# Coolant pump for machine-tool tanks

**Who and why**
- Builders and repairers of lathes, mills and grinders need a vertical immersion coolant pump with its own electric motor. It is bolted to the tank lid and hangs in the coolant.
- Tanks run low unnoticed, and the coolant carries chips and grit. Pumps fail from both.

**Performance**
- 130 L/min at 3 m of head; at least 10 m with the valve shut
- Starts without priming and survives running dry
- Water-based coolant with fine chips and grit
- Continuous duty in a 40 °C shop; 20,000 h before the bearings are changed

**Fit** (heights from the lid's top face)
- Lid opening 140 mm; four 5/16 in bolts on a 171.5 mm circle
- Reaches at most 275 mm down and 255 mm up
- Still pumps with the coolant 180 mm down
- Outlet above the lid, facing sideways, 3/4 in NPT female
- At most 22 kg, so that one fitter can lift it in

**Electrical and safety**
- Three-phase, 60 Hz, 230 or 460 V, changed over on site without opening the motor
- The machine's pump circuit is sized for 1/2 hp (373 W) at the shaft
- Entry for 1/2 in flexible conduit (22.2 mm hole)
- A 12 mm test finger can't reach moving parts above the lid

**Making and cost**
- 3,000 a year
- Factory cost at most $260
- We are a pump and motor works. New hard tooling must pay back within two years.
- Any aluminium we cast is A380; there is no second melt.

**Design reasoning**

## What grit and dry running rule out

A bush or seal below the coolant level wears in grit and burns when the tank runs low. So nothing may rub in the liquid, and the impeller must sit under the surface to need no priming.

| Layout | Result |
|---|---|
| One shaft for motor and impeller, both bearings above the lid | 232 mm above the lid; long overhang. Chosen |
| The same with a bush at the foot | Bends less, but the bush runs in grit, and sometimes dry |
| Submerged motor | Needs a shaft seal in the grit |
| Bought motor, coupling, separate pump shaft | A 40 mm coupling and another 14 mm bearing make about 286 mm, over the 255 limit; the extra bearings and housing work against $260 |

## A 270 mm overhang

The coolant may fall 180 mm below the lid. A 220 mm column puts the upper inlet 210 mm down and the lowest point 247 mm down, inside 275.

With the valve shut, I estimate 85 N of side load on the impeller, 270 mm below the lower bearing's middle. A 17 mm steel shaft bends 85 × 270³ / (3 × 206,000 × 4,100) = 0.66 mm. The span between the bearings adds 0.08. The chamber leaves 3 mm round the impeller. A 12 mm shaft would bend about 2.7 mm and nearly touch.

The bent shaft also tilts the impeller, by about 0.17 mm at its rim. The vane gaps are therefore 0.5 mm above and 0.7 below, set with 0.25 mm shims.

The lower bearing, a 6204, carries 85 × 396 / 126.5 = 266 N, and takes the thrust. Two retainers hold it against its seat, so it is located both ways. The upper 6202 floats under a wave washer that preloads the pair with 60 N.

## Head from 373 W

At 3,400 rpm an 86 mm impeller has a tip speed of 15.3 m/s. Half of u²/g gives 12 m at shut-off. I estimate 365 W at open discharge. Power grows at least with the cube of diameter, so 88 mm would take about 390 W and overload the circuit.

The shaft needs an open hole into the chamber anyway, since a seal there is ruled out. I make that hole an inlet, which also lets air out, and put vanes on both sides of the impeller's web. The two 33 mm inlets leave about 1,230 mm² round shaft and washer, or 1.8 m/s at 132 L/min.

## An open column

A closed tube, 120 mm across with a 6 mm wall, would weigh about 2.6 kg more than a flat strut, use up most of the 22 kg and stand in the way of the bolts. The column is instead two discs joined by the strut and a round riser. The riser is the delivery pipe, so there is no separate pipe to buy and seal. One bolt and one volute screw are out of step, so column and volute each fit one way only.

The riser meets the housing on an O-ring of 2.5 mm cord in a 1.9 mm recess, a 24% squeeze. The volute closes metal to metal; what seeps out stays in the tank. Above the lid a slinger throws off creeping liquid, and a V-ring at each end keeps mist from entering the motor along the shaft.

## One motor for two voltages

Torque is 373 W / 356 rad/s = 1.05 N m, and up to 3.1 at starting. Six leads end on a board with three links. Delta puts 230 V on each phase; star on 460 V puts 266 V there. With that 15% more, slip falls from 200 rpm to about 200 × (230/266)² = 150, and the 86 mm impeller takes about 365 × (3,450/3,400)³ = 381 W, over the circuit's 373. A smaller impeller must be sized for this speed, and the heat in core and winding at 266 V worked out. The installer moves links under the box lid and never opens the motor.

A380 conducts only about 23% as well as copper, so the cage gets large sections: 18 bars of 41 mm².

The frame is iron. An aluminium one would outgrow the steel core by 120 × 9×10⁻⁶ × 60 K = 0.065 mm when hot, more than the 0.04 mm press fit. A fan on the shaft blows air along the fins. The grille's outer face is 16 mm from the blades. ISO 13857 asks 15 mm for square holes of this size; a cover 3 mm lower would leave 13, which keeps the test finger out but perhaps not a thin finger.

## Pieces at 3,000 a year

Two years make 6,000 pumps. I plan moulds and dies for small parts, but their payback in that time isn't shown: it needs tool prices and the saving on each piece. The large iron parts need only patterns.

| Piece | Material | Process | What it asks of the shape |
|---|---|---|---|
| Flange housing, column, volute, motor frame, end shield | cast iron | sand cast, turned, drilled | mostly 1 to 1.5° draft, 2.5 mm stock on main turned faces; related seats bored in one chucking |
| Impeller | PP-GF30 | injection moulded | parting in the web, thinning vanes |
| Fan | PP | injection moulded | thin drafted blades |
| Shaft | C45 | turned, milled; bearing and rotor seats ground | steps from a 26 mm collar |
| Rotor and stator cores | M400-50A | stamped, stacked | rotor discs come from the stator's centres |
| Rotor cage | A380 | die cast into the core | closed slots |
| Winding | enamelled copper | wound, drawn in, varnished | slots well under half full of copper |
| Slot liners, wedges | polyester film | cut and folded | constant section |
| Fan cover | DC01 | drawn, pierced | 16 mm outer corner radius |
| Bearing retainers | DC01 | blanked | flat |
| Box base and lid | A380 | die cast | walls about 2 to 3.5 mm |
| Gaskets, slinger | NBR | die cut | flat |

Bearings, V-rings, O-ring, wave washer, terminal board, links, grommet, circlip, shims and fasteners are bought.

## Building from the housing outwards

1. Cast the cage into its core, press in the shaft, balance, and press on the bearings.
2. Lower the rotor into the housing and screw down the retainers.
3. Press the wound stator into the frame, feed out the leads and lower both over the rotor.
4. Add wave washer, end shield, three tie bolts and the upper V-ring.
5. From below, fit V-ring, slinger, O-ring and column, then shims, impeller and volute.
6. Fit fan and cover, then the terminal box, and test.

## Check against the brief

| Target | Verdict |
|---|---|
| 130 L/min at 3 m | Missed: I expect about 2.6 m at 132 L/min. The 22 mm riser runs at 5.8 m/s there, 1.7 m of velocity head. The riser must be wider (the outlet can't be: it is drilled through the 3/4 in thread) and the impeller a little smaller, as it already takes over 373 W on 460 V, and more flow at open discharge may add to that. The two have to be worked out together. To be tested |
| 10 m at shut-off | About 12 m by the sum above, a little less with the smaller impeller; to be tested |
| No priming, dry running | Met by layout: no immersed bearing or seal |
| Grit | Nothing rubs in the liquid; vane wear to be tested |
| Continuous duty at 40 °C | To be tested |
| 20,000 h | Lower bearing, about 470 N equivalent load with an estimated 100 N of thrust and the 60 N preload: (13,500/470)³ × 10⁶ / 204,000 rev/h, over 100,000 h. Grease life to be tested |
| 140 mm opening | Met: 137 mm |
| Bolt circle, NPT outlet, conduit | Met: 171.5 mm; 3/4 in, 23 mm above the lid; 22.2 mm knockout |
| 275 mm down, 255 up | Met: 247 and 232 |
| Coolant 180 mm down | Both inlets covered, the upper by 30 mm; air drawn in by swirl to be tested |
| 22 kg | About 19 kg: iron castings 12, cores 3.4, copper 1, shaft 1, the rest 1.3; to be weighed |
| 230 or 460 V on site | Changeover met by links; heat on 460 V not shown, to be worked out and tested |
| 373 W | Missed on 460 V: about 381 W by the sum above. On 230 V, estimated 365 W at most with the 22 mm riser. Perhaps more with a wider one. The impeller must be smaller, sized with that riser on 460 V; to be tested on both voltages |
| Test finger | Met: 7 mm grille holes, air slot under 8 mm |
| $260 | Not costed. Served by one shaft, the riser cast into the column, and patterns for the large parts |

Weak spots:
- The power margin is only about 2% on 230 V, and there is none on 460 V, so I can't recover the missing head with a larger impeller. It has to come from the riser.
- The side load is an estimate, and shaft bend grows in step with it. It must be measured with the valve shut before release.
- The riser keeps the deburring cutter from an 18 mm arc of the foot disc's rim, which would stay sharp. That arc is filed blunt by hand, a little more labour on each column. The riser's blend starts 0.3 mm from the edge, so the file takes off 0.2 mm there, against 0.4 on the rest of the rim.

The model that follows doesn't have the wider riser or the smaller impeller yet, and can't be released without them.

design.py (build123d, millimetres) builds the pieces and their assembly, and ends with product, the parts list, where each made piece names the folder of its shop programs. Its other words: bodies: what moves as one, the first standing still; joins: how the copies of a body hold; joints: a tree, each at 0 in the pose drawn; flexible: thin and springy; order: each copy with the way it comes from, and how far; show: about six seconds of the product at work; stands: false if it is held, hung or bolted down; mounted: what a wall, door or bench holds; in_place: wound, tied or threaded where it sits; yearly: how many are made in a year; spec: the ratings, loads, sizes and flows of such a product; harnesses: wires and cables with their ends, holds and runs, cut to length; tolerances: datums, sizes and fits that matter, by piece. Part 1 of 2:

FILE: design.py
import math

from build123d import *

# Levels run along the shaft, from the flange's underside toward the fan. The terminal box stands at 90 degrees, the outlet at 270.

STOCK, DRAFT = 2.5, 1.5  # sand castings: machining stock, and draft in degrees
SLOPE = math.tan(math.radians(DRAFT))
PLAY = 0.05  # comes off the diameter of each spigot
EDGE = 0.4  # the break on cut edges that a hand meets
PITCH, CLEAR = {2.5: 0.45, 4: 0.7, 5: 0.8, 6: 1}, {4: 4.5, 5: 5.5, 6: 6.6}  # ISO 261 coarse threads, ISO 273 clearance holes
RUN_OUT = 3  # drilled beyond a blind thread
# A tapped hole is (diameter, depth); a ring of holes is (radius, count, first angle).

# Flange housing
FLANGE, FLANGE_T, FLANGE_CORNERS = 162, 7, 197
MOUNTS, MOUNT_HOLE = (171.5 / 2, 4, 45), 10  # for 5/16 in bolts on washers
SEAT_D, SEAT_TOP_D, SEAT_H = 140, 132, 44
SPIGOT_H, RECESS = 3, 2
DECK, DECK_T = SEAT_H + SPIGOT_H, 7  # the motor's floor
SEAT_RIM = SEAT_D / 2 - (SEAT_D - SEAT_TOP_D) / 2 * (SEAT_H - FLANGE_T) / (DECK + STOCK - FLANGE_T)  # the cone's radius under the frame
ROOM_D, BEARING_HUB_D, BEARING_HUB_Z = 126, 60, 27
TIES = TIE_R, TIE_COUNT, TIE_ANGLE = 71, 3, 59
TIE_BOSS, TIE_BOSS_H, TIE_TAP = (19, 16), 41, (5, 13)  # the tie bolts take 3 Nm
OUTLET_Z, OUTLET_FACE, OUTLET_W = 23, 78, 40
NPT_D, NPT_MINOR, NPT_PITCH, NPT_TAPER, NPT_DEPTH = 26.39, 23.85, 1.814, 1 / 16, 16  # 3/4-14 NPT (ASME B1.20.1), fully truncated; diameters at the mouth
OUTLET_BORE, OUTLET_DEPTH = 22.5, 34
ORING_D, ORING_CORD, ORING_SEAT = 30, 2.5, 1.9
LOWER_BEARING, UPPER_BEARING = (20, 47, 14), (15, 35, 11)  # ISO 15 sizes 6204 and 6202, sealed
RETAINERS, RETAINER_W, RETAINER_T, RETAINER_REACH, RETAINER_TAP = (37, 2, 0), 16, 3, 17, (5, 9)

# Column
COLUMN_L, TOP_DISC, TOP_DISC_T, FOOT_DISC, FOOT_DISC_T = 220, 137, 8, 132, 7.5  # the top disc enters any opening that passes the volute
INLET_D = 33
RISER_Y, RISER_D, RISER_BORE = -48, 34, 22
RISER_GAP, FILED = 8, 0.2  # degrees each side of the riser, where the cutter can't reach the foot's edge, and the break filed there by hand
STRUT_Y, STRUT_W, STRUT_FOOT, STRUT_T, STRUT_FLARE = 38, 30, 56, 12, 24
STRUT_BLEND = (-1, 3), (1.5, 0.4), (6, -1.2)  # height above the disc, and what the strut gains a side
BOLTS = 57.5, (45, 135, 225, 310)  # the last is out of step, so the column fits one way only
BOLT_TAP, BOLT_GRIP, BOLT_SEAT_D = (6, 13), 6.9, 13
JOINT = RECESS - COLUMN_L  # level of the volute's joint

# Volute and impeller
VOLUTE_D, VOLUTE_RIM, VOLUTE_LIP, VOLUTE_H, VOLUTE_WALL = 137, 7, 1.5, 29, 7
VOLUTE_SCREWS, VOLUTE_BOSS_H = (61, (6, 120, 240)), 2  # the first is out of step, so the volute fits one way only
CHAMBER_H, CHAMBER_D, SPIRAL = 23.2, 92, (47, 49.5, 51.5)  # the turned floor, and radii of the spiral's arcs
IMPELLER_D, IMPELLER_H, HUB_D, WEB_T = 86, 22, 19, 3  # takes 365 W at open discharge
VANES, VANE_T, VANE_ANGLE, VANE_START = 3, 2.6, 14, 14.5  # logarithmic spirals
ROOT_R = VANE_T / 2  # vanes and hub blend into the web
SHIM_T, SHIMS = 0.25, 2  # none to four, for a vane gap of 0.4 to 0.65
IMPELLER_Z = JOINT - SHIMS * SHIM_T - IMPELLER_H / 2

# Motor frame, measured from its lower end
FRAME_L, FRAME_D, FRAME_PARTING, FRAME_DRAFT = 124, 132, 60, 1
FIN_R, FIN_END, FIN_PITCH, FIN_FIRST, FINS = 77, 23, 11, 9, 9  # nine places follow each tie bolt
RIB_W, RIB_ANGLE, RIB_START = 16, -9.5, 4  # faced with the frame, the ribs carry the end shield's lugs
RIB_R = FIN_R + 0.5
RIB_TOP_R = RIB_R - (FRAME_L - FRAME_PARTING) * math.tan(math.radians(FRAME_DRAFT))
PLATE_PAD_ANGLE, PLATE_PAD = 139.5, (31, 99)
PAD_W, PAD_L, PAD_Y, PAD_Z, SHELF_R = 66, 93, 78, 52, 73.5
LOWER_BORE, UPPER_BORE, PAD_TAP = 117, 121, (4, 9)
DRAIN_D, DRAIN_ANGLE = 4, 270.5  # lets condensate off the deck, between two fins
FRAME_TOP = SEAT_H + FRAME_L

# Two-pole cage motor
STATOR_D, STATOR_FIT, STATOR_BORE, CORE_L, CORE_Z, AIR_GAP = 120, 0.04, 63, 56, 109, 0.3
SLOTS, SLOT_IN, SLOT_OUT, SLOT_R = 24, 33, 42, 3.5
LINER_T, LINER_L, WEDGE_LAP, FLANK = 0.25, CORE_L + 6, 3, 180 / SLOTS  # the wedge is a cap of the same film, lapped inside the liner
FLANK_COS, FLANK_SIN = math.cos(math.radians(FLANK)), math.sin(math.radians(FLANK))
WEDGE_R = (SLOT_R - LINER_T - (SLOT_OUT - SLOT_IN) * FLANK_SIN) / (1 - FLANK_SIN)
COIL_IN, COIL_OUT, COIL_H, SLOT_TURNS, WIRE_D = 33.5, 54, 19, 98, 0.56
BARS, BAR_SECTION, SKEW, ROTOR_BORE = 18, (20, 1.1, 27.9, 2.5), 15, 24  # the bars taper between parallel-sided teeth
RING_IN, RING_OUT, RING_H, WAFTER_R, WAFTER_H = 14.5, 30.7, 8.5, 24.5, 7  # bars and rings give 3400 rpm at 230 V with 23% of copper's conductivity

# End shield and fan
SHIELD_D, SHIELD_T, SHIELD_HUB, SHIELD_HOLE, LUG_W, LUG_H = 137, 6, -8, 15, 36, 15  # the rim leaves an air slot under 8 wide (ISO 13857)
UPPER_SEAT, WAVE_H = FRAME_TOP - 7, 1.7  # the wave washer is 3.8 high when free, and presses with 60 N at this height
FAN_Z, FAN_D, FAN_DISC, FAN_H, FAN_T = 194, 124, 100, 22, 2
BLADES, BLADE_T, FAN_SEAT = 10, 1.5, 10

# Fan cover
COVER_Z, COVER_BORE, COVER_H, COVER_R = 171, 152, 60, 16  # keeps the grille's outer face over 15 from the blades (ISO 13857)
COVER_T = 1.2  # stiff enough to be tumbled
COVER_D = COVER_BORE + 2 * COVER_T
GRILLE_D, GRILLE_RISE, GRILLE_FIELD = 108, 1.2, 104
MESH, MESH_PITCH, MESH_FIRST = 7, 10.3, 6.5
COVER_SCREW_Z, COVER_SCREW_ANGLE, COVER_TAP = 178, TIE_ANGLE + 10, (5, 11)
LUG_R = COVER_BORE / 2 - 0.15
LUGS = 68, TIE_COUNT, TIE_ANGLE + 1

# Shaft: each step's diameter and the level where it ends
SHAFT_D, END_D, COLLAR_D, LEAD_IN, SHAFT_FOOT = 17, 12, 26, 0.5, JOINT - IMPELLER_H + 1  # ends inside the hub, with any number of shims
LOWER_JOURNAL, UPPER_JOURNAL = LOWER_BEARING[0] + 0.01, UPPER_BEARING[0] + 0.01  # k6
SHAFT_STEPS = [(END_D, JOINT), (SHAFT_D, DECK - LOWER_BEARING[2] - LEAD_IN), (LOWER_JOURNAL, DECK), (COLLAR_D, CORE_Z - CORE_L / 2),
               (ROTOR_BORE + 0.04, CORE_Z + CORE_L / 2 + 1), (20, UPPER_SEAT), (UPPER_JOURNAL, UPPER_SEAT + 12), (UPPER_JOURNAL - 2 * LEAD_IN, FAN_Z),
               (END_D, FAN_Z + FAN_H + 4)]
GROUND_STEPS, END_TAP = (2, 4, 6), (5, 10)  # the impeller screw takes 1.5 Nm
FLAT, FLAT_START, IMPELLER_FIT = 5, 3, 0.08  # the drive flats' distance from the axis and the impeller's shoulder; the push fit at its hub's waist
CLIP_Z, CLIP_GROOVE, CLIP_SLOT = FAN_Z + FAN_H, 11.5, 1.1  # DIN 471 12 x 1
SLINGER_Z, SLINGER_D, SLINGER_BORE, SLINGER_T = 15, 38, 15.5, 3  # stretched a tenth
V_RING_H, V_RING_W, V_RING_PRESS = 3, 4.5, 0.3  # V-rings VA-16 and VA-14 as fitted

# Terminal box: x across, y toward the flange, z up from the pad
BOX_W, BOX_L, BOX_R, BASE_H, LID_H, LEDGE_H, BOX_WALL = 62, 90, 5, 5, 32.5, 10.5, 2
LID_DRAFT = 1.7  # inside
LID_SCREWS = [(x, y) for x in (-24.5, 24.5) for y in (-38.5, 38.5)]
KNOCKOUT_D, KNOCKOUT_Z, KNOCKOUT_SLIT, KNOCKOUT_TAB = 22.2, 15, 1.2, (1.5, 0.8)  # for a 1/2 in flexible conduit's elbow and its locknut
BOARD, BOARD_Y, BOARD_SEAT, STUD_PITCH = (50, 32, 10), -8, 3, 16  # 7 of air between phases, and room for a socket on each nut
DUCT_H, BOARD_BOSS_D, BOARD_RIB, BOARD_RIB_X = 3, 9, (2, 28), 22  # the board stands clear of the floor, and three leads pass under it
BOARD_Z = BOX_WALL + DUCT_H
STUD_H, STUD_ROOT, STUD_COLLAR = 13.5, 7, (8, 0.5)  # what is live stays 8 from the lid
BOARD_SCREWS, EARTH_SCREW, LEAD_HOLE = [(way * STUD_PITCH / 2, BOARD_Y) for way in (-1, 1)], (19, 19), (-6, 29)
PAD_SCREWS = [*LID_SCREWS, *BOARD_SCREWS, EARTH_SCREW]
GROMMET_HOLE, LEAD_BORE = 16, 24  # the sleeves pass clear of the bore's edge
GASKET_T, GASKET_GAP, STOP_D, BOX_CORNER = 1.5, 1.2, 8, 13.5  # stops on the base set a squeeze of 20%
WASHER_T, LOCK_T, TIE_LOCK_T, NUT_H = 0.8, 0.9, 1.2, 3.2  # ISO 7089 M4, DIN 127 B M4 and M5, ISO 4032 M4
TONGUE_T, LINK_W, LINK_T = 0.8, 8.5, 0.8  # a ring terminal's tongue, and the links
TONGUE_Z = BOARD_Z + BOARD[2] + STUD_COLLAR[1]
LINK_Z = TONGUE_Z + TONGUE_T + WASHER_T + LOCK_T + NUT_H  # the leads have nuts of their own, which stay tight when the links are moved

# Motor leads
LEAD_WIRE, PHASE_AMPS, SLEEVE_D = "AWG18 silicone 600 V", 1.35, 5.5  # amps in star, 1.15 in delta; a silicone-glass sleeve takes three leads
HEAD_END, HEAD_R = CORE_Z - LINER_L / 2 - COIL_H, 7  # the level of the lower coil head's end, and the radius of its shoulders
LEAD_ANGLE = math.degrees(math.acos(LEAD_HOLE[0] / COIL_OUT))
LACES, LACE_TILT = (26, 50), 80  # degrees to either side of the lead hole, and round the head's shoulder
WELDS, WELD_LIFT = [(74, 44, 19.5), (86, 47, 30), (98, 50, 41)], 1.5  # staggered: degrees from the lead hole, radius, and length to the lacing
LACED_L, STARTS_L, FINISHES_L = 20.5, 54, 56  # between the laces, and on to each sleeve's end
FORK_Z, FORK_WAY = 6.5, [0, -1, 3]  # the sleeves end above the grommet, leaning away from the conduit's entry
SPLAY = 25  # the outer ring terminals point inward, away from the lid's corners and the earth screw
# A row of studs from -x to +x (IEC 60034-8): each lead's colour, its length from the sleeve, which lets it lift off the stud, and its way in the box
STARTS = {"U1": ("blue", 29, [(-16, 25, 13)]),
          "V1": ("white", 28.5, [(-8, 23, 15)]),
          "W1": ("orange", 34, [(5, 24, 13)])}
FINISHES = {"W2": ("grey", 83, [(-16, 8, 3.5), (-17, -8, 3.5), (-13, -24, 3.5), (-8, -35, 10)]),
            "U2": ("yellow", 81, [(-1, 8, 3.5), (0, -8, 3.5), (0, -24, 3.5), (0, -37, 10)]),
            "V2": ("black", 90, [(10, 10, 3.5), (17, -8, 3.5), (13, -24, 3.5), (8, -35, 10)])}

UP, DOWN = (Align.CENTER, Align.CENTER, Align.MIN), (Align.CENTER, Align.CENTER, Align.MAX)


def outline(*corners, plane=Plane.XZ):
    """A closed profile through corners (u, v) or (u, v, radius); by default a half section (r, z)."""
    with BuildSketch(plane) as profile:
        with BuildLine():
            Polyline(*[c[:2] for c in corners], close=True)
        make_face()
        for u, v, radius in (c for c in corners if len(c) == 3):
            fillet(profile.vertices().sort_by_distance((u, v, 0))[0], radius)
    return profile.sketch


def polar(radius, angle):
    return radius * math.cos(math.radians(angle)), radius * math.sin(math.radians(angle))


def spots(radius, angles):
    return [polar(radius, angle) for angle in angles]


def broken_rim(r, z):
    """(r, z) of a turned break between a face and a cast rim; it runs on past the skin."""
    return [(r - EDGE, z), (r + 1, z - EDGE - 1)]


def tapped(d, depth):
    """A blind tapped hole, down from its mouth."""
    with BuildPart() as hole:
        Cylinder(d / 2, depth, align=DOWN)
        Cylinder((d - PITCH[d]) / 2, depth + RUN_OUT, align=DOWN)
    return hole.part


def splash_room():
    roof, wall, hub, face = DECK - DECK_T, ROOM_D / 2, BEARING_HUB_D / 2, BEARING_HUB_Z - 1.5
    with BuildPart() as hollow:  # cored under the bearing
        revolve(outline((0, -STOCK), (wall, -STOCK), (wall - 2.5, roof), (hub, roof), (hub - 0.5, face), (0, face)), Axis.Z)
        with BuildSketch(Plane.XY.offset(roof)):
            with Locations([Rot(Z=angle) for angle in BOLTS[1]]), Locations((BOLTS[0] + 5, 0)):
                SlotOverall(28, 18)
            with Locations((0, RISER_Y)):
                Rectangle(OUTLET_W, 53)
        extrude(amount=-DECK, taper=DRAFT, mode=Mode.SUBTRACT)
        fillet([e for e in hollow.edges() if e.bounding_box().size.Z > roof and abs(e.center().Y) > 1], 4)
        fillet(hollow.edges().group_by(Axis.Z)[-1], 2.5)
        with BuildSketch(Plane.XY.offset(roof)):
            SlotCenterToCenter(2 * RETAINERS[0], 13)  # keeps the retainers' screw holes blind
        extrude(amount=-10, taper=DRAFT, mode=Mode.SUBTRACT)
    return hollow.part


def housing_casting():
    top = DECK + STOCK
    with BuildPart() as casting:
        with BuildSketch(Plane.XY.offset(-STOCK)):
            Rectangle(FLANGE, FLANGE)
        extrude(amount=STOCK + FLANGE_T, taper=DRAFT)
        Cone(FLANGE_CORNERS / 2 + STOCK, FLANGE_CORNERS / 2 + STOCK - 0.6, 20, mode=Mode.INTERSECT)
        fillet(casting.edges().group_by(Axis.Z)[-1], 0.8)
        revolve(outline((0, 0), (75, 0), (75, FLANGE_T), (SEAT_D / 2, FLANGE_T, 2), (SEAT_TOP_D / 2, top), (0, top)), Axis.Z)
        with BuildPart(mode=Mode.PRIVATE) as boss:
            with BuildSketch(Plane.XY.offset(FLANGE_T - 1)):
                RectangleRounded(*TIE_BOSS, 3)
            extrude(amount=TIE_BOSS_H - FLANGE_T + 1, taper=2)
            fillet(boss.edges().group_by(Axis.Z)[-1], 1)
        with PolarLocations(*TIES):
            add(boss.part)
        with BuildPart() as port:
            with BuildSketch(Plane.XZ.offset(50)):
                with Locations((0, OUTLET_Z)):
                    Circle(OUTLET_W / 2 - 1)
                Polygon((-OUTLET_W / 2, 0), (OUTLET_W / 2, 0), (OUTLET_W / 2 - 1, OUTLET_Z), (1 - OUTLET_W / 2, OUTLET_Z), align=None)
            extrude(amount=40)
            split(bisect_by=Plane((0, -OUTLET_FACE - STOCK, 0), z_dir=(0, 1, -SLOPE)))
    return casting.part


def make_flange_housing():
    bore, floor, top = LOWER_BEARING[1] / 2, DECK - LOWER_BEARING[2], DECK + STOCK
    spigot, corner = (LOWER_BORE - PLAY) / 2, FLANGE_CORNERS / 2
    with BuildPart() as housing:
        add(housing_casting())
        add(splash_room(), mode=Mode.SUBTRACT)
        revolve(outline((0, -STOCK), (110, -STOCK), (110, DECK), (corner - EDGE, FLANGE_T), (corner, FLANGE_T - EDGE), (corner, 0),
                        (TOP_DISC / 2, 0), (TOP_DISC / 2, RECESS), (0, RECESS)), Axis.Z, mode=Mode.SUBTRACT)
        chamfer(housing.faces().sort_by(Axis.Z)[0].outer_wire().edges(), EDGE)
        revolve(outline((0, top), (0, floor - 1.5), (bore - 3, floor - 1.5), (bore - 3, floor), (bore, floor), (bore, DECK - 0.5), (bore + 0.5, DECK),
                        (spigot - 0.5, DECK), (spigot, DECK - 0.5), (spigot, SEAT_H), *broken_rim(SEAT_RIM, SEAT_H), (70, top)), Axis.Z, mode=Mode.SUBTRACT)
        Hole(SHAFT_D / 2 + 0.5)
        Cylinder(bore - 3, BEARING_HUB_Z, align=UP, mode=Mode.SUBTRACT)  # the face that the V-ring runs on
        with PolarLocations(*MOUNTS):
            Hole(MOUNT_HOLE / 2)
        chamfer(housing.edges(Select.LAST).filter_by(GeomType.CIRCLE), EDGE)
        with Locations((0, 0, RECESS)):
            with Locations(spots(*BOLTS)):
                add(tapped(*BOLT_TAP), rotation=(180, 0, 0), mode=Mode.SUBTRACT)
            with Locations((0, RISER_Y)):
                Cylinder(RISER_BORE / 2, OUTLET_Z - RECESS, align=UP, mode=Mode.SUBTRACT)
                Cylinder(ORING_D / 2, ORING_SEAT, align=UP, mode=Mode.SUBTRACT)
        with Locations((0, 0, TIE_BOSS_H)), PolarLocations(*TIES):
            add(tapped(*TIE_TAP), mode=Mode.SUBTRACT)
        with Locations((0, 0, DECK)), PolarLocations(*RETAINERS):
            add(tapped(*RETAINER_TAP), mode=Mode.SUBTRACT)
        with Locations(Location((0, -OUTLET_FACE, OUTLET_Z), (90, 0, 0))):
            Cylinder(16, 5, align=UP, mode=Mode.SUBTRACT)  # spot face
            Cone((NPT_D - NPT_TAPER * NPT_DEPTH) / 2, NPT_D / 2, NPT_DEPTH, align=DOWN, mode=Mode.SUBTRACT)
            Cylinder(OUTLET_BORE / 2, OUTLET_DEPTH, align=DOWN, mode=Mode.SUBTRACT)
    return housing.part


def column_casting():
    top, foot = -TOP_DISC_T, FOOT_DISC_T - COLUMN_L
    with BuildPart() as strut:
        with BuildSketch(Plane.XZ):
            with BuildLine():
                RadiusArc((STRUT_FOOT / 2, foot - 1), (STRUT_W / 2, foot + STRUT_FLARE), 32)
                Line((STRUT_W / 2, foot + STRUT_FLARE), (STRUT_W / 2, top - STRUT_FLARE))
                RadiusArc((STRUT_W / 2, top - STRUT_FLARE), (STRUT_FOOT / 2, top + 1), 32)
                mirror(about=Plane.YZ)
                for z in (foot - 1, top + 1):
                    Line((-STRUT_FOOT / 2, z), (STRUT_FOOT / 2, z))
            make_face()
        extrude(amount=STRUT_T, both=True)
        lens = outline((30, -1.8), (30, 1.8), (0, STRUT_T / 2, 60), (-30, 1.8), (-30, -1.8), (0, -STRUT_T / 2, 60), plane=Plane.XY)
        extrude(lens, COLUMN_L, both=True, mode=Mode.INTERSECT)
    with BuildPart() as casting:
        for d, high, low in ((TOP_DISC, 0, top), (FOOT_DISC, foot, -COLUMN_L)):
            r = d / 2 + 2
            fall = r * SLOPE  # the discs thin away from the parting through strut and riser
            high, low = (STOCK + fall, low) if high == 0 else (high, low - STOCK - fall)
            with BuildPart():
                extrude(outline((0, high), (-r - 1, high - fall), (-r - 1, low + fall), (0, low), (r + 1, low + fall), (r + 1, high - fall)), r + 1, both=True)
                Cylinder(r, 3 * COLUMN_L, mode=Mode.INTERSECT)
        with Locations(spots(*BOLTS)), Locations((0, 0, -BOLT_GRIP)):  # level seats for the bolts' heads
            Cylinder(BOLT_SEAT_D / 2, 1, align=UP)
            Cylinder(BOLT_SEAT_D / 2, 1, align=DOWN, mode=Mode.SUBTRACT)
        with Locations((0, STRUT_Y)):
            add(strut.part)
        for z, way in ((top, -1), (foot, 1)):  # the strut's broad faces blend into the discs
            for rise, swell in STRUT_BLEND:
                with BuildSketch(Plane.XY.offset(z + way * rise)), Locations((0, STRUT_Y)):
                    Ellipse(STRUT_FOOT / 2 - 1.7 * rise, STRUT_T / 2 + swell)
            loft()
        r = RISER_D / 2
        riser = outline((0, top + 1), (r + 2.9, top + 1), (r, top + 1, 2.8), (r, foot - 1, 2.8), (r + 2.9, foot - 1), (0, foot - 1), plane=Plane.XZ.offset(-RISER_Y))
        revolve(riser, Axis((0, RISER_Y, 0), (0, 0, 1)))
    return casting.part


def disc_breaks(d, z, way, gap=0, edge=EDGE):
    """What comes off a disc's rim and centre hole along its drafted face at z; the disc lies above (way 1) or below (-1)."""
    with BuildPart() as rings:
        for r, out, skip in (((d - PLAY) / 2, 1, gap), (INLET_D / 2, -1, 0)):  # only the rim passes close to the riser
            section = Plane.XZ.rotated((0, 0, skip - 90))
            wedge = [(-2 * edge, -edge), (edge, -edge), (edge, 2 * edge)]
            revolve(outline(*[(r + out * u, way * v) for u, v in wedge], plane=section), Axis.Z, 360 - 2 * skip)
    with BuildPart() as breaks:
        with Locations((0, 0, z)):
            add(rings.part, rotation=(0, -way * DRAFT, 0))
        split(bisect_by=Plane.YZ)
        mirror(about=Plane.YZ)
    return breaks.part


def make_column():
    with BuildPart() as column:
        add(column_casting())
        for d, face, way in ((TOP_DISC, 0, 1), (FOOT_DISC, -COLUMN_L, -1)):
            r = (d - PLAY) / 2
            turned = [(0, 0), (r - 0.5, 0), (r, -0.5), (r, -10), (80, -10), (80, 10), (0, 10)]
            revolve(outline(*[(u, face + way * v) for u, v in turned]), Axis.Z, mode=Mode.SUBTRACT)
        Hole(INLET_D / 2)
        chamfer(column.edges(Select.LAST).filter_by(GeomType.CIRCLE), EDGE)
        add(disc_breaks(TOP_DISC, -TOP_DISC_T, 1), mode=Mode.SUBTRACT)
        add(disc_breaks(FOOT_DISC, FOOT_DISC_T - COLUMN_L, -1, RISER_GAP), mode=Mode.SUBTRACT)
        add(disc_breaks(FOOT_DISC, FOOT_DISC_T - COLUMN_L, -1, edge=FILED), mode=Mode.SUBTRACT)  # bites only in the gap, clear of the riser's blend
        with Locations((0, RISER_Y)):
            Hole(RISER_BORE / 2)  # cored
        with Locations(spots(*BOLTS)):
            Hole(CLEAR[6] / 2, TOP_DISC_T)
        with Locations((0, 0, -COLUMN_L)), Locations(spots(*VOLUTE_SCREWS)):
            Hole(2.5, FOOT_DISC_T)  # M5
    return column.part


def spiral(wall):
    """The chamber's outline, widened by wall: it opens clockwise from the cutwater to the pocket under the riser."""
    a, b, c = SPIRAL
    end = RISER_Y - RISER_BORE / 2
    with BuildSketch() as plan:
        with BuildLine():
            first = CenterArc((a + c - 2 * b, 0), a + wall, 180, 90)
            CenterArc((c - b, 0), b + wall, 0, 180)
            Line((c + wall, 0), (c + wall, end + c))
            last = CenterArc((0, end + c), c + wall, 270, 90)
            Line(last @ 0, first @ 1)
        make_face()
        with Locations((0, RISER_Y)):
            Circle(RISER_BORE / 2 + wall)
        fillet(plan.vertices().sort_by_distance((-RISER_BORE / 2 - wall, RISER_Y, 0))[0], 3)
    return plan.sketch


def volute_chamber():
    top = VOLUTE_LIP + STOCK
    with BuildPart() as chamber:  # cored
        extrude(Pos(Z=top) * spiral(0), -(top + CHAMBER_H - 2), taper=DRAFT)
        fillet(chamber.edges().group_by(Axis.Z)[0], 2)
    return chamber.part


def volute_casting():
    top, screws = VOLUTE_LIP + STOCK, [Rot(Z=angle) * Pos(X=VOLUTE_SCREWS[0]) for angle in VOLUTE_SCREWS[1]]
    with BuildPart() as casting:
        extrude(spiral(VOLUTE_WALL), -VOLUTE_H, taper=DRAFT)
        fillet(casting.edges().group_by(Axis.Z)[0], 2)
        with Locations((0, 0, -VOLUTE_RIM)), Locations(screws), Locations((5, 0)):
            Cone(11, 10.2, VOLUTE_H, align=DOWN, mode=Mode.SUBTRACT)  # room for the screw heads
        revolve(outline((0, top), (0, -VOLUTE_RIM), (VOLUTE_D / 2 - 0.2, -VOLUTE_RIM, 1.5), (VOLUTE_D / 2 + 0.1, top)), Axis.Z)
        with BuildSketch(Plane.XY.offset(-VOLUTE_RIM - VOLUTE_BOSS_H)), Locations(screws), Locations((-1, 0)):
            RectangleRounded(13, 12, 5)
        extrude(amount=VOLUTE_BOSS_H + 1, taper=-3)
    return casting.part


def make_volute():
    with BuildPart() as volute:
        add(volute_casting())
        add(volute_chamber(), mode=Mode.SUBTRACT)
        r = CHAMBER_D / 2
        revolve(outline((0, -CHAMBER_H), (r, -CHAMBER_H), (r, 0), (FOOT_DISC / 2, 0), (FOOT_DISC / 2, VOLUTE_LIP),
                        *broken_rim(VOLUTE_D / 2, VOLUTE_LIP), (70, 10), (0, 10)), Axis.Z, mode=Mode.SUBTRACT)
        Hole(INLET_D / 2)  # lower inlet
        chamfer(volute.edges(Select.LAST).filter_by(GeomType.CIRCLE), EDGE)
        with Locations(spots(*VOLUTE_SCREWS)):
            Hole(CLEAR[5] / 2)
    return volute.part


def vane(way):
    """A swept-back vane on the upper (1) or lower (-1) side of the web, thinning toward its free edge."""
    growth = (IMPELLER_D / 2 - 2) / VANE_START
    wrap = math.degrees(math.log(growth) / math.tan(math.radians(VANE_ANGLE)))
    camber = [(VANE_START * growth ** (k / 12), wrap * k / 12) for k in range(13)]
    with BuildPart() as blade:
        for z, thickness in ((0, VANE_T), (way * IMPELLER_H / 2, VANE_T - 0.4)):
            with BuildSketch(Plane.XY.offset(z)):
                with BuildLine():
                    back = Spline([polar(r - thickness / 2, angle) for r, angle in camber])
                    front = Spline([polar(r + thickness / 2, angle) for r, angle in camber])
                    TangentArc(back @ 1, front @ 1, tangent=back % 1)
                    TangentArc(back @ 0, front @ 0, tangent=-(back % 0))
                make_face()
        loft()
    return blade.part


def make_impeller():
    with BuildPart() as impeller:
        Cylinder(IMPELLER_D / 2 + 2 * ROOT_R, WEB_T)
        with BuildSketch():
            Circle(HUB_D / 2)
        extrude(amount=IMPELLER_H / 2, both=True, taper=1)
        for way in (-1, 1):  # each side faces an inlet; the two sets are staggered
            with PolarLocations(0, VANES, way * 90 / VANES):
                add(vane(way))
        fillet([e for face in impeller.faces().filter_by(Axis.Z) for root in face.inner_wires() for e in root.edges()], ROOT_R)
        with BuildSketch():
            Circle(IMPELLER_D / 2)  # the blends run out at the drafted rim
        extrude(amount=IMPELLER_H, both=True, taper=3, mode=Mode.INTERSECT)
        with BuildSketch():
            Circle((END_D - IMPELLER_FIT) / 2)
            Rectangle(2 * FLAT - IMPELLER_FIT, END_D, mode=Mode.INTERSECT)
        extrude(amount=IMPELLER_H / 2, both=True, taper=-0.5, mode=Mode.SUBTRACT)
        with Locations((0, 0, IMPELLER_H / 2)):  # round at the top, so that it won't seat upside down
            Cone(END_D / 2 + 0.05, END_D / 2 + 0.15, FLAT_START + 0.5, align=DOWN, mode=Mode.SUBTRACT)
    return impeller.part


def shaft_profile(stock=0):
    """(r, z) from foot to top, with stock on the ground steps; each step but the collar has a lead-in toward its nearer end."""
    points, low = [], SHAFT_FOOT
    for k, (d, high) in enumerate(SHAFT_STEPS):
        tip, lead = d / 2 - LEAD_IN, LEAD_IN + stock * (k in GROUND_STEPS)
        points += [(tip, low), (tip + lead, low + lead)] if low < DECK else [(tip + lead, low)]
        points += [(tip + lead, high - lead), (tip, high)] if low > DECK else [(tip + lead, high)]
        low = high
    return list(dict.fromkeys((round(r, 3), z) for r, z in points))


def make_shaft():
    with BuildPart() as shaft:
        revolve(outline((0, SHAFT_FOOT), *shaft_profile(), (0, SHAFT_STEPS[-1][1])), Axis.Z)
        revolve(outline((CLIP_GROOVE / 2, CLIP_Z), (END_D, CLIP_Z), (END_D, CLIP_Z + CLIP_SLOT), (CLIP_GROOVE / 2, CLIP_Z + CLIP_SLOT)), Axis.Z, mode=Mode.SUBTRACT)
        with Locations((FLAT + 2, 0, FAN_Z)):
            Box(4, END_D, 2 * FAN_H, align=UP, mode=Mode.SUBTRACT)  # drives the fan
        with Locations((0, 0, JOINT - FLAT_START)), PolarLocations(FLAT + 2, 2):
            Box(4, END_D, IMPELLER_H, align=DOWN, mode=Mode.SUBTRACT)  # drive the impeller
        with Locations((0, 0, SHAFT_FOOT)):
            add(tapped(*END_TAP), rotation=(180, 0, 0), mode=Mode.SUBTRACT)
    return shaft.part


def drawn_both_ways(section, low, high):
    """A part of the frame, drafted both ways from the parting across its middle."""
    with BuildPart() as feature:
        extrude(Pos(Z=FRAME_PARTING) * section, FRAME_PARTING - low, taper=FRAME_DRAFT)
        mirror(about=Plane.XY.offset(FRAME_PARTING), mode=Mode.REPLACE)
        extrude(Pos(Z=FRAME_PARTING) * section, high - FRAME_PARTING, taper=FRAME_DRAFT)
    return feature.part


def frame_casting():
    fin = outline((FRAME_D / 2 - 2, -3.2), (FIN_R, -2.3, 2), (FIN_R, 2.3, 2), (FRAME_D / 2 - 2, 3.2), plane=Plane.XY)
    angles = [TIE_ANGLE + 120 * third + FIN_FIRST + k * FIN_PITCH for third in range(3) for k in range(FINS)]
    with BuildSketch() as finned:
        Circle(FRAME_D / 2)
        add([Rot(Z=angle) * fin for angle in angles[5:]])
    with BuildSketch() as box_pad:
        Rectangle(PAD_W, PAD_Y + STOCK, align=(Align.CENTER, Align.MIN))
    with BuildSketch() as shelf:  # runs on from the pad to the fan, under three low fins
        add(box_pad.sketch)
        Circle(SHELF_R, mode=Mode.INTERSECT)
    with BuildSketch() as wide_ribs, PolarLocations(RIB_R, TIE_COUNT, TIE_ANGLE + RIB_ANGLE):
        RectangleRounded(20, RIB_W, 2, align=(Align.MAX, Align.CENTER))
    with BuildSketch() as plate_pad:
        Polygon((0, 0), *[polar(FIN_R + 0.15, PLATE_PAD_ANGLE + way * FIN_PITCH / 2) for way in (-1, 1)], align=None)
    with BuildPart() as casting:
        add(drawn_both_ways(finned.sketch, -STOCK, FRAME_L + STOCK))
        add([drawn_both_ways(section, PAD_Z, FRAME_L + STOCK) for section in (shelf.sketch, *[Rot(Z=angle) * fin for angle in angles[1:4]])])
        revolve(outline((0, -3), (FIN_R + 1, -3, FIN_END), (FIN_R + 1, FRAME_L + 3, FIN_END), (0, FRAME_L + 3)), Axis.Z, mode=Mode.INTERSECT)
        add(drawn_both_ways(wide_ribs.sketch, RIB_START, FRAME_L + STOCK))
        add(drawn_both_ways(plate_pad.sketch, *PLATE_PAD))
        add(drawn_both_ways(box_pad.sketch, PAD_Z - PAD_L / 2, PAD_Z + PAD_L / 2))
    return casting.part


def frame_bore():
    """(r, z) from the fan end: spigot seat, stator seat, shoulder, spigot seat."""
    high, low = (CORE_Z - SEAT_H + way * CORE_L / 2 for way in (1, -1))
    upper, seat, lower = UPPER_BORE / 2, STATOR_D / 2, LOWER_BORE / 2
    return [(upper + EDGE, FRAME_L), (upper, FRAME_L - EDGE), (upper, high + 2), (seat, high), (seat, low), (lower, low), (lower, EDGE), (lower + EDGE, 0)]


def make_motor_frame():
    with BuildPart() as frame:
        add(frame_casting())
        revolve(outline(*frame_bore(), (100, 0), (100, FRAME_L), *broken_rim(RIB_TOP_R, FRAME_L)[::-1]), Axis.Z, mode=Mode.INTERSECT)
        with Locations(Location((0, PAD_Y, PAD_Z), (-90, 0, 0))):
            Box(PAD_W + 2, PAD_L + 2, 5, align=UP, mode=Mode.SUBTRACT)
            chamfer(frame.faces().sort_by(Axis.Y)[-1].edges(), EDGE)
            with Locations(PAD_SCREWS):
                add(tapped(*PAD_TAP), mode=Mode.SUBTRACT)
            with Locations(LEAD_HOLE):
                Hole(LEAD_BORE / 2, 25)
        with PolarLocations(FRAME_D / 2, 1, DRAIN_ANGLE), Locations(Location((0, 0, SPIGOT_H + DRAIN_D / 2), (0, 90, 0))):
            Hole(DRAIN_D / 2, 12)
    return frame.part


def shield_casting():
    low, high = SHIELD_HUB - STOCK, LUG_H + STOCK
    ring, rim = -SPIGOT_H - STOCK, SHIELD_D / 2
    with BuildPart() as rib:  # from the hub to a lug
        half = [(6, SHIELD_T - 1), (6, SHIELD_T - 0.1), (2.8, SHIELD_T + 0.1, 2.5), (2.5, LUG_H - 2, 2)]
        extrude(outline(*half, *[(-u, *rest) for u, *rest in half[::-1]], plane=Plane.YZ.offset(40)), 20, both=True)
    with BuildPart() as casting:
        revolve(outline((0, low), (23.5, low), (24, 0, 3), (54, 0, 2), (54.5, ring), (rim - 0.2, ring), (rim, 0), (rim - 0.3, SHIELD_T, 2),
                        (24, SHIELD_T, 2.5), (23.5, high, 2), (0, high)), Axis.Z)
        with BuildSketch() as lugs, PolarLocations(*LUGS):
            RectangleRounded(21, LUG_W, 4)  # each lug bridges from a rib to the frame's rim, and takes a tie bolt and a cover screw
        for height in (high, -STOCK):
            extrude(lugs.sketch, height, taper=DRAFT)
        with PolarLocations(0, *LUGS[1:]):
            add(rib.part)
    return casting.part


def make_end_shield():
    bore, floor = UPPER_BEARING[1] / 2, UPPER_SEAT + UPPER_BEARING[2] + WAVE_H - FRAME_TOP
    spigot, lug = (UPPER_BORE - PLAY) / 2, LUG_R
    low = SHIELD_HUB
    with BuildPart() as shield:
        add(shield_casting())
        revolve(outline((SHIELD_HOLE / 2, floor), (bore, floor), (bore, low + 0.5), (bore + 0.5, low), (40, low), (40, -SPIGOT_H), (spigot - 0.5, -SPIGOT_H),
                        (spigot, 0.5 - SPIGOT_H), (spigot, 0), (lug, 0), (lug, LUG_H - 1), (lug - 1, LUG_H), (SHIELD_HOLE / 2, LUG_H)), Axis.Z, mode=Mode.INTERSECT)
        chamfer(shield.faces().filter_by_position(Axis.Z, -0.1, 0.1).sort_by_distance((lug, 0, 0))[0].outer_wire().edges(), EDGE)
        with PolarLocations(*TIES):
            Hole(CLEAR[5] / 2)
        with PolarLocations(lug, TIE_COUNT, COVER_SCREW_ANGLE), Locations(Location((0, 0, COVER_SCREW_Z - FRAME_TOP), (0, 90, 0))):
            add(tapped(*COVER_TAP), mode=Mode.SUBTRACT)
    return shield.part


def slot(inset=0, start=SLOT_IN):
    """A stator slot along +x between parallel-sided teeth, made smaller by inset."""
    x, y = polar(SLOT_R - inset, 90 + FLANK)
    mouth = y - (SLOT_OUT + x - start) * FLANK_SIN / FLANK_COS
    with BuildSketch() as shape:
        with BuildLine():
            Polyline((SLOT_OUT + x, y), (start, mouth), (start, -mouth), (SLOT_OUT + x, -y))
            CenterArc((SLOT_OUT, 0), SLOT_R - inset, -90 - FLANK, 180 + 2 * FLANK)
        make_face()
    return shape.sketch


def make_stator_core():
    with BuildPart() as core:
        with BuildSketch():
            Circle((STATOR_D + STATOR_FIT) / 2)
            Circle(STATOR_BORE / 2, mode=Mode.SUBTRACT)
            with PolarLocations(0, SLOTS):
                add(slot(), mode=Mode.SUBTRACT)
            with PolarLocations(SLOT_IN, SLOTS):
                Rectangle(6, 2.2, mode=Mode.SUBTRACT)
        extrude(amount=CORE_L / 2, both=True)
    return core.part


def make_slot_liner():
    with BuildPart() as liner:
        with BuildSketch():
            add(slot())
            add(slot(LINER_T), mode=Mode.SUBTRACT)
        extrude(amount=LINER_L / 2, both=True)
    return liner.part


def pear(inner, small, outer, large):
    """Two rounds on the x axis and the tangents between them."""
    flank = math.degrees(math.acos((small - large) / (outer - inner)))
    with BuildSketch() as shape:
        with BuildLine():
            root = CenterArc((inner, 0), small, flank, 360 - 2 * flank)
            tip = CenterArc((outer, 0), large, -flank, 2 * flank)
            Line(root @ 1, tip @ 0)
            Line(tip @ 1, root @ 0)
        make_face()
    return shape.sketch


def lined_slot(inset=0):
    return pear(SLOT_IN + WEDGE_R, WEDGE_R - inset, SLOT_OUT, SLOT_R - LINER_T - inset)


def wedge_section():
    with BuildSketch() as cap:
        add(lined_slot())
        add(lined_slot(LINER_T), mode=Mode.SUBTRACT)
        Rectangle(2 * (SLOT_IN + WEDGE_R * (1 - FLANK_SIN) + WEDGE_LAP), 4 * SLOT_R, mode=Mode.INTERSECT)
    return cap.sketch


def make_slot_wedge():
    with BuildPart() as wedge:
        extrude(wedge_section(), LINER_L / 2, both=True)
    return wedge.part


def make_winding():
    side = lined_slot() - wedge_section()
    low, high = LINER_L / 2, LINER_L / 2 + COIL_H
    with BuildPart() as winding:
        revolve(outline((COIL_IN, low), (COIL_OUT, low, 5), (COIL_OUT, high, HEAD_R), (COIL_IN + 2, high, HEAD_R)), Axis.Z)
        mirror(about=Plane.XY)
        with BuildSketch(), PolarLocations(0, SLOTS):
            add(side)
        extrude(amount=low, both=True)
    return winding.part


def rotor_bar():
    section = Pos(Z=-CORE_L / 2) * pear(*BAR_SECTION)
    return Solid.extrude_linear_with_rotation(section.face(), (0, 0, -CORE_L / 2), (0, 0, CORE_L), SKEW)


def make_rotor_core(stock=0):
    bar = rotor_bar()
    with BuildPart() as core:
        Cylinder(STATOR_BORE / 2 - AIR_GAP + stock, CORE_L)
        Hole(ROTOR_BORE / 2 - stock)
        with PolarLocations(0, BARS):
            add(bar, mode=Mode.SUBTRACT)
    return core.part


def make_rotor_cage():
    bar, low, high = rotor_bar(), CORE_L / 2, CORE_L / 2 + RING_H
    with BuildPart() as cage:
        revolve(outline((RING_IN, low), (RING_OUT, low), (RING_OUT - 0.4, high, 1), (RING_IN + 0.5, high, 1)), Axis.Z)
        with BuildSketch(Plane.XY.offset(high)), PolarLocations(WAFTER_R, BARS // 2):
            RectangleRounded(8.5, 3, 1)  # blades that stir the enclosed air
        extrude(amount=WAFTER_H, taper=3)
        mirror(about=Plane.XY)
        with PolarLocations(0, BARS):
            add(bar)
    return cage.part


def make_fan():
    with BuildPart() as fan:
        with BuildSketch():
            Circle(END_D / 2 + 2.7)
        extrude(amount=FAN_H, taper=1)
        with BuildSketch(), PolarLocations(END_D / 2 + 1, BLADES):
            Rectangle(FAN_D / 2, BLADE_T, align=(Align.MIN, Align.CENTER))
        extrude(amount=FAN_H, taper=0.6)
        revolve(outline((0, 0), (FAN_D / 2, 0), (FAN_D / 2 - 1, FAN_H, 10), (0, FAN_H)), Axis.Z, mode=Mode.INTERSECT)
        Cone(FAN_DISC / 2, FAN_DISC / 2 - 0.1, FAN_T, align=UP)
        fillet([e for e in fan.edges() if abs(e.center().Z - FAN_T) < 0.01 and e.center().length < FAN_DISC / 2 - 1], 0.6)
        with BuildSketch():
            Circle(END_D / 2 - 0.045)  # a push fit that centres; flat, shoulder and circlip hold the fan
            with Locations((FLAT + 2, 0)):
                Rectangle(4, END_D, mode=Mode.SUBTRACT)
        extrude(amount=FAN_SEAT, mode=Mode.SUBTRACT)
        with BuildSketch(Plane.XY.offset(FAN_SEAT)):
            Circle(END_D / 2 + 0.3)
        extrude(amount=FAN_H, taper=-0.6, mode=Mode.SUBTRACT)
    return fan.part


def cover_form(inset):
    """All that lies within the cover's outer skin, less inset."""
    r, top, step = COVER_D / 2 - inset, COVER_H - inset, GRILLE_D / 2 - 0.3 * inset
    with BuildPart() as form:
        revolve(outline((0, 0), (r, 0), (r, top, COVER_R - inset), (step + 3, top, 2 + inset), (step, top + GRILLE_RISE, 3 - inset), (0, top + GRILLE_RISE)), Axis.Z)
    return form.part


def grille():
    rows = [way * (MESH_FIRST + k * MESH_PITCH) for way in (-1, 1) for k in range(5)]
    with BuildSketch() as holes:
        with Locations([(x, y) for x in rows for y in rows if MESH_PITCH < math.hypot(x, y) < GRILLE_FIELD / 2]):
            Rectangle(MESH, MESH)
        Circle(GRILLE_FIELD / 2 + 0.3, mode=Mode.INTERSECT)
        fillet(holes.vertices(), 1)
    return holes.sketch.rotate(Axis.Z, COVER_SCREW_ANGLE + 120)  # one bar points at a screw


def make_fan_cover():
    with BuildPart() as cover:
        add(cover_form(0))
        add(cover_form(COVER_T), mode=Mode.SUBTRACT)
        extrude(grille(), 2 * COVER_H, dir=(0, 0, 1), mode=Mode.SUBTRACT)
        with PolarLocations(COVER_D / 2, TIE_COUNT, COVER_SCREW_ANGLE), Locations(Location((0, 0, COVER_SCREW_Z - COVER_Z), (0, 90, 0))):
            Hole(CLEAR[5] / 2, 3)
    return cover.part


def box_room(wall):
    """The inside of the terminal box in plan, clear of the four screw corners."""
    with BuildSketch() as room:
        Rectangle(BOX_W - 2 * wall, BOX_L - 2 * wall)
        with GridLocations(BOX_W, BOX_L, 2, 2):
            RectangleRounded(2 * BOX_CORNER, 2 * BOX_CORNER, 6, mode=Mode.SUBTRACT)
        fillet([v for v in room.vertices() if abs(v.X) > BOX_W / 2 - wall - 0.1 or abs(v.Y) > BOX_L / 2 - wall - 0.1], 1.5)
    return room.sketch


def base_form():
    with BuildPart() as form:
        with BuildSketch(Plane.XY.offset(BASE_H)):
            RectangleRounded(BOX_W, BOX_L, BOX_R)
        extrude(amount=-BASE_H, taper=2)
        with BuildSketch(), Locations(PAD_SCREWS):
            Circle(STOP_D / 2)  # each screw clamps metal to metal
        extrude(amount=-GASKET_GAP, taper=5)
    return form.part


def make_box_base():
    with BuildPart() as base:
        add(base_form())
        extrude(Pos(Z=BASE_H) * box_room(3.5), BOX_WALL - BASE_H, taper=5, mode=Mode.SUBTRACT)
        with BuildSketch(Plane.XY.offset(BOARD_Z)):  # the terminal board's seats
            with Locations(BOARD_SCREWS):
                Circle(BOARD_BOSS_D / 2)
            with Locations((0, BOARD_Y)), GridLocations(2 * BOARD_RIB_X, 1, 2, 1):
                SlotOverall(*BOARD_RIB[::-1], rotation=90)
        extrude(amount=-DUCT_H, taper=-5)
        fillet([e for e in base.edges() if abs(e.center().Z - BOX_WALL) < 0.01], 0.8)
        with BuildSketch(Plane.XY.offset(BASE_H)), Locations(LID_SCREWS):
            Circle(STOP_D / 2)
        extrude(amount=GASKET_GAP, taper=5)
        with BuildSketch(Plane.XY.offset(BASE_H + GASKET_GAP)):
            with Locations(PAD_SCREWS):
                Circle(CLEAR[4] / 2 + 0.45)
            with Locations(LEAD_HOLE):
                Circle(GROMMET_HOLE / 2 + 0.38)
        extrude(amount=-BASE_H - 2 * GASKET_GAP, taper=3.5, mode=Mode.SUBTRACT)
    return base.part

def lid_form():
    with BuildPart() as form:
        with BuildSketch():
            RectangleRounded(BOX_W, BOX_L, BOX_R)
        extrude(amount=LID_H, taper=1)
        with BuildSketch(Plane.XY.offset(LID_H)), GridLocations(BOX_W, BOX_L, 2, 2):
            RectangleRounded(24, 24, 5)
        extrude(amount=LEDGE_H - LID_H, taper=1.5, mode=Mode.SUBTRACT)
        fillet([e for e in form.edges() if LEDGE_H + 5 < e.center().Z < LID_H - 5 and (abs(e.center().X) > BOX_W / 2 - 1 or abs(e.center().Y) > BOX_L / 2 - 1)], 2)
        fillet(form.edges().group_by(Axis.Z)[-1], 1.5)
    return form.part


def make_box_lid():
    with BuildPart() as room:
        extrude(box_room(BOX_WALL), LID_H - BOX_WALL, taper=LID_DRAFT)
        fillet(room.edges().group_by(Axis.Z)[-1], 0.5)
    with BuildPart() as slit:  # right through the wall; the slug hangs on two tabs and twists out
        r, face = KNOCKOUT_D / 2, BOX_L / 2
        inside = face - BOX_WALL - KNOCKOUT_Z * math.tan(math.radians(LID_DRAFT))
        revolve(outline((r + 0.2, face), (r - KNOCKOUT_SLIT - 0.2, face), (r - KNOCKOUT_SLIT, inside - 0.5), (r, inside - 0.5), plane=Plane.XY.offset(KNOCKOUT_Z)),
                Axis((0, 0, KNOCKOUT_Z), (0, 1, 0)))
        with Locations((0, inside, KNOCKOUT_Z)):
            Box(BOX_W, 2 * KNOCKOUT_TAB[1], KNOCKOUT_TAB[0], mode=Mode.SUBTRACT)
    with BuildPart() as lid:
        add(lid_form())
        add(room.part, mode=Mode.SUBTRACT)
        with Locations(LID_SCREWS):
            Cone(CLEAR[4] / 2 + 0.6, CLEAR[4] / 2, LEDGE_H, align=UP, mode=Mode.SUBTRACT)
        add(slit.part, mode=Mode.SUBTRACT)
    return lid.part


def make_box_gasket():
    with BuildPart() as gasket:
        with BuildSketch():
            RectangleRounded(BOX_W - 0.6, BOX_L - 0.6, BOX_R)
            add(box_room(4), mode=Mode.SUBTRACT)
            with Locations(LID_SCREWS):
                Circle(STOP_D / 2 + 0.2, mode=Mode.SUBTRACT)
        extrude(amount=GASKET_T)
    return gasket.part


def make_bearing_retainer():
    with BuildPart() as tab:
        with BuildSketch():
            with Locations((-RETAINER_REACH, 0)):
                RectangleRounded(RETAINER_REACH + 10, RETAINER_W, 3, align=(Align.MIN, Align.CENTER))
            Circle(CLEAR[5] / 2, mode=Mode.SUBTRACT)
        extrude(amount=RETAINER_T)
    return tab.part


def make_ring(bore, outside, thickness):
    with BuildPart() as ring:
        Cylinder(outside / 2, thickness, align=UP)
        Hole(bore / 2)
    return ring.part


def make_slinger():
    return make_ring(SLINGER_BORE, SLINGER_D, SLINGER_T)


# Bought parts
def bearing_core(bore, outside, width, play=0):
    """All within the inner ring's outside, with its raceway."""
    r = (bore + 0.32 * (outside - bore)) / 2 + play
    with BuildPart() as core:
        Cylinder(r, width, align=UP)
        with Locations((0, 0, width / 2)):
            Torus((bore + outside) / 4, 0.13 * (outside - bore) - play, mode=Mode.SUBTRACT)
    return core.part


def make_inner_ring(bore, outside, width):
    with BuildPart() as ring:
        add(bearing_core(bore, outside, width))
        Hole(bore / 2)
    return ring.part


def make_outer_ring(bore, outside, width):
    with BuildPart() as ring:  # with its balls and seals
        Cylinder(outside / 2, width, align=UP)
        chamfer(ring.edges().filter_by(GeomType.CIRCLE), 0.6)
        add(bearing_core(bore, outside, width, 0.03), mode=Mode.SUBTRACT)
    return ring.part


def make_hex_bolt(d, length, flats, head):
    with BuildPart() as bolt:
        with BuildSketch():
            RegularPolygon(flats / 2, 6, major_radius=False)
        extrude(amount=head)
        Cone(flats / 2 + 1.7 * head, flats / 2, head, align=UP, mode=Mode.INTERSECT)
        Cylinder(d / 2, length, align=DOWN)
        chamfer(bolt.edges().sort_by(Axis.Z)[0], 0.6)
    return bolt.part


def make_cross_screw(d, length, across, head):
    with BuildPart() as screw:
        with BuildSketch(Plane.XZ):
            with BuildLine():
                Polyline((0, head), (0, -length), (0.4 * d, -length), (d / 2, 0.1 * d - length), (d / 2, 0), (across / 2, 0), (across / 2, 0.35 * head))
                TangentArc((0, head), (across / 2, 0.35 * head), tangent=(1, 0))
            make_face()
        revolve(axis=Axis.Z)
        for plane in (Plane.XZ, Plane.YZ):
            extrude(outline((-d / 2, head), (0, 0.1 * head), (d / 2, head), plane=plane), 0.1 * d, both=True, mode=Mode.SUBTRACT)
    return screw.part


def make_v_ring(shaft):
    """Its lip presses on a face at z = 0."""
    r, lip = shaft / 2 - 0.2, shaft / 2 + V_RING_H
    with BuildPart() as ring:
        revolve(outline((r, V_RING_W), (r, 1.1), (lip - 0.3, -V_RING_PRESS), (lip, 0.2), (r + 1.1, 1.6), (lip, 2.4), (lip, V_RING_W)), Axis.Z)
    return ring.part


def make_o_ring():
    with BuildPart() as ring:
        Torus((ORING_D - ORING_CORD) / 2, ORING_CORD / 2)
    return ring.part


def make_wave_washer():
    wave = (WAVE_H - 0.4) / 2
    rims = [Edge.make_spline([(*polar(d / 2, a), wave + polar(wave, 3 * a)[0]) for a in range(0, 360, 10)], periodic=True) for d in (29, 34.6)]
    with BuildPart() as washer:
        extrude(Face.make_surface_from_curves(*rims), 0.4, dir=(0, 0, 1))
    return washer.part


def make_circlip():
    with BuildPart() as clip:
        with BuildSketch():
            with Locations((0, 0.3)):
                Circle(CLIP_GROOVE / 2 + 1.5)
            with Locations((-2.9, -6.7), (2.9, -6.7)):
                Circle(1.8)
                Circle(0.85, mode=Mode.SUBTRACT)
            Circle(CLIP_GROOVE / 2, mode=Mode.SUBTRACT)
            Rectangle(2.8, END_D, align=(Align.CENTER, Align.MAX), mode=Mode.SUBTRACT)
        extrude(amount=1)
    return clip.part


def make_grommet():
    r = GROMMET_HOLE / 2
    with BuildPart() as grommet:
        revolve(outline((6, -2), (10.5, -2, 0.8), (10.5, 0), (r, 0), (r, BOX_WALL), (10.5, BOX_WALL), (10.5, BOX_WALL + 2, 0.8), (6, BOX_WALL + 2)), Axis.Z)
    return grommet.part


def make_terminal_board():
    with BuildPart() as board:
        with BuildSketch():
            RectangleRounded(*BOARD[:2], 3)
        extrude(amount=BOARD[2])
        with Locations((0, 0, BOARD[2])):
            with GridLocations(STUD_PITCH, 1, 2, 1):
                CounterBoreHole(CLEAR[4] / 2, 4.3, BOARD[2] - BOARD_SEAT)
            with GridLocations(STUD_PITCH, STUD_PITCH, 3, 2):
                Hole(2, STUD_ROOT)
    return board.part


def make_terminal_studs():
    with BuildPart() as studs, GridLocations(STUD_PITCH, STUD_PITCH, 3, 2):
        Cylinder(STUD_COLLAR[0] / 2, STUD_COLLAR[1], align=UP)  # the ring terminal bears on brass, not on the moulding
        with Locations((0, 0, -STUD_ROOT)):
            Cylinder(2, STUD_ROOT + STUD_H, align=UP)
    return studs.part


def make_terminal_link():
    with BuildPart() as link:
        with BuildSketch():
            SlotCenterToCenter(STUD_PITCH, LINK_W, rotation=90)
            with GridLocations(1, STUD_PITCH, 1, 2):
                Circle(CLEAR[4] / 2, mode=Mode.SUBTRACT)
        extrude(amount=LINK_T)
    return link.part


def make_nut(d, flats, height):
    with BuildPart() as nut:
        with BuildSketch():
            RegularPolygon(flats / 2, 6, major_radius=False, rotation=30)
        extrude(amount=height)
        Hole(d / 2)
    return nut.part


def make_lock_washer(bore, outside, thickness):
    with BuildPart() as washer:
        add(make_ring(bore, outside, thickness))
        with Locations((outside / 2, 0)):
            Box(outside, 0.4, thickness, align=UP, mode=Mode.SUBTRACT)
    return washer.part


PUMP = Location((0, 0, FLANGE / 2), (90, 0, 0))
PAD = PUMP * Location((0, PAD_Y, SEAT_H + PAD_Z), (-90, 0, 0))
BASE = PAD * Pos(Z=GASKET_GAP)
LID = BASE * Pos(Z=BASE_H + GASKET_GAP)
SQUEEZE, FLIP, RADIAL = Pos(Z=(GASKET_GAP - GASKET_T) / 2), Rot(X=180), Rot(Y=90)


def level(z):
    return PUMP * Pos(Z=z)


def around(z, radius, count, start=0):
    return [level(z) * place for place in PolarLocations(radius, count, start)]


if __name__ == "__main__":
    liner, wedge, retainer, shim = make_slot_liner(), make_slot_wedge(), make_bearing_retainer(), make_ring(END_D + 0.06, 18, SHIM_T)
    tie_bolt, tie_washer, column_bolt = make_hex_bolt(5, 155, 8, 3.5), make_lock_washer(5.1, 9.2, TIE_LOCK_T), make_hex_bolt(6, 16, 10, 4)
    m5x16, m5x10, truss = make_cross_screw(5, 16, 9.5, 3.7), make_cross_screw(5, 10, 9.5, 3.7), make_cross_screw(5, 10, 11.5, 3)
    m4x25, m4x16, m4x12 = (make_cross_screw(4, length, 8, 3.1) for length in (25, 16, 12))
    gasket, lock_washer, ledges = make_box_gasket(), make_lock_washer(4.1, 7.6, LOCK_T), [LID * Pos(x, y, LEDGE_H) for x, y in LID_SCREWS]
    washer, nut, link = make_ring(4.3, 9, WASHER_T), make_nut(4, 7, NUT_H), make_terminal_link()
    stacks = [BASE * Pos(0, BOARD_Y, z) * stud for z in (TONGUE_Z + TONGUE_T, LINK_Z + LINK_T) for stud in GridLocations(STUD_PITCH, STUD_PITCH, 3, 2)]
    hub_foot = IMPELLER_Z - IMPELLER_H / 2
    assembly = Compound(children=[
        level(0) * make_flange_housing(),  # Flange housing-1
        level(RECESS) * make_column(),  # Column-1
        level(RECESS + ORING_SEAT / 2) * Pos(Y=RISER_Y) * make_o_ring(),  # Riser O-ring-1
        *[level(RECESS - BOLT_GRIP) * Pos(x, y) * FLIP * column_bolt for x, y in spots(*BOLTS)],  # Column bolt with thread lock
        level(JOINT) * make_volute(),  # Volute-1
        *[level(JOINT - VOLUTE_RIM - VOLUTE_BOSS_H) * Pos(x, y) * FLIP * m5x16 for x, y in spots(*VOLUTE_SCREWS)],  # Volute screw with thread lock
        level(0) * make_shaft(),  # Shaft-1
        level(IMPELLER_Z) * make_impeller(),  # Impeller-1
        *[level(JOINT - (k + 1) * SHIM_T) * shim for k in range(SHIMS)],  # Shim
        level(hub_foot) * FLIP * make_ring(5.5, 18, 2),  # Impeller washer-1
        level(hub_foot - 2) * FLIP * make_hex_bolt(5, 12, 8, 3.5),  # Impeller screw with thread lock-1
        level(SLINGER_Z) * make_slinger(),  # Slinger-1
        level(BEARING_HUB_Z) * FLIP * make_v_ring(SHAFT_D),  # Lower V-ring-1
        level(FRAME_TOP + LUG_H) * make_v_ring(SHAFT_STEPS[-2][0]),  # Upper V-ring-1
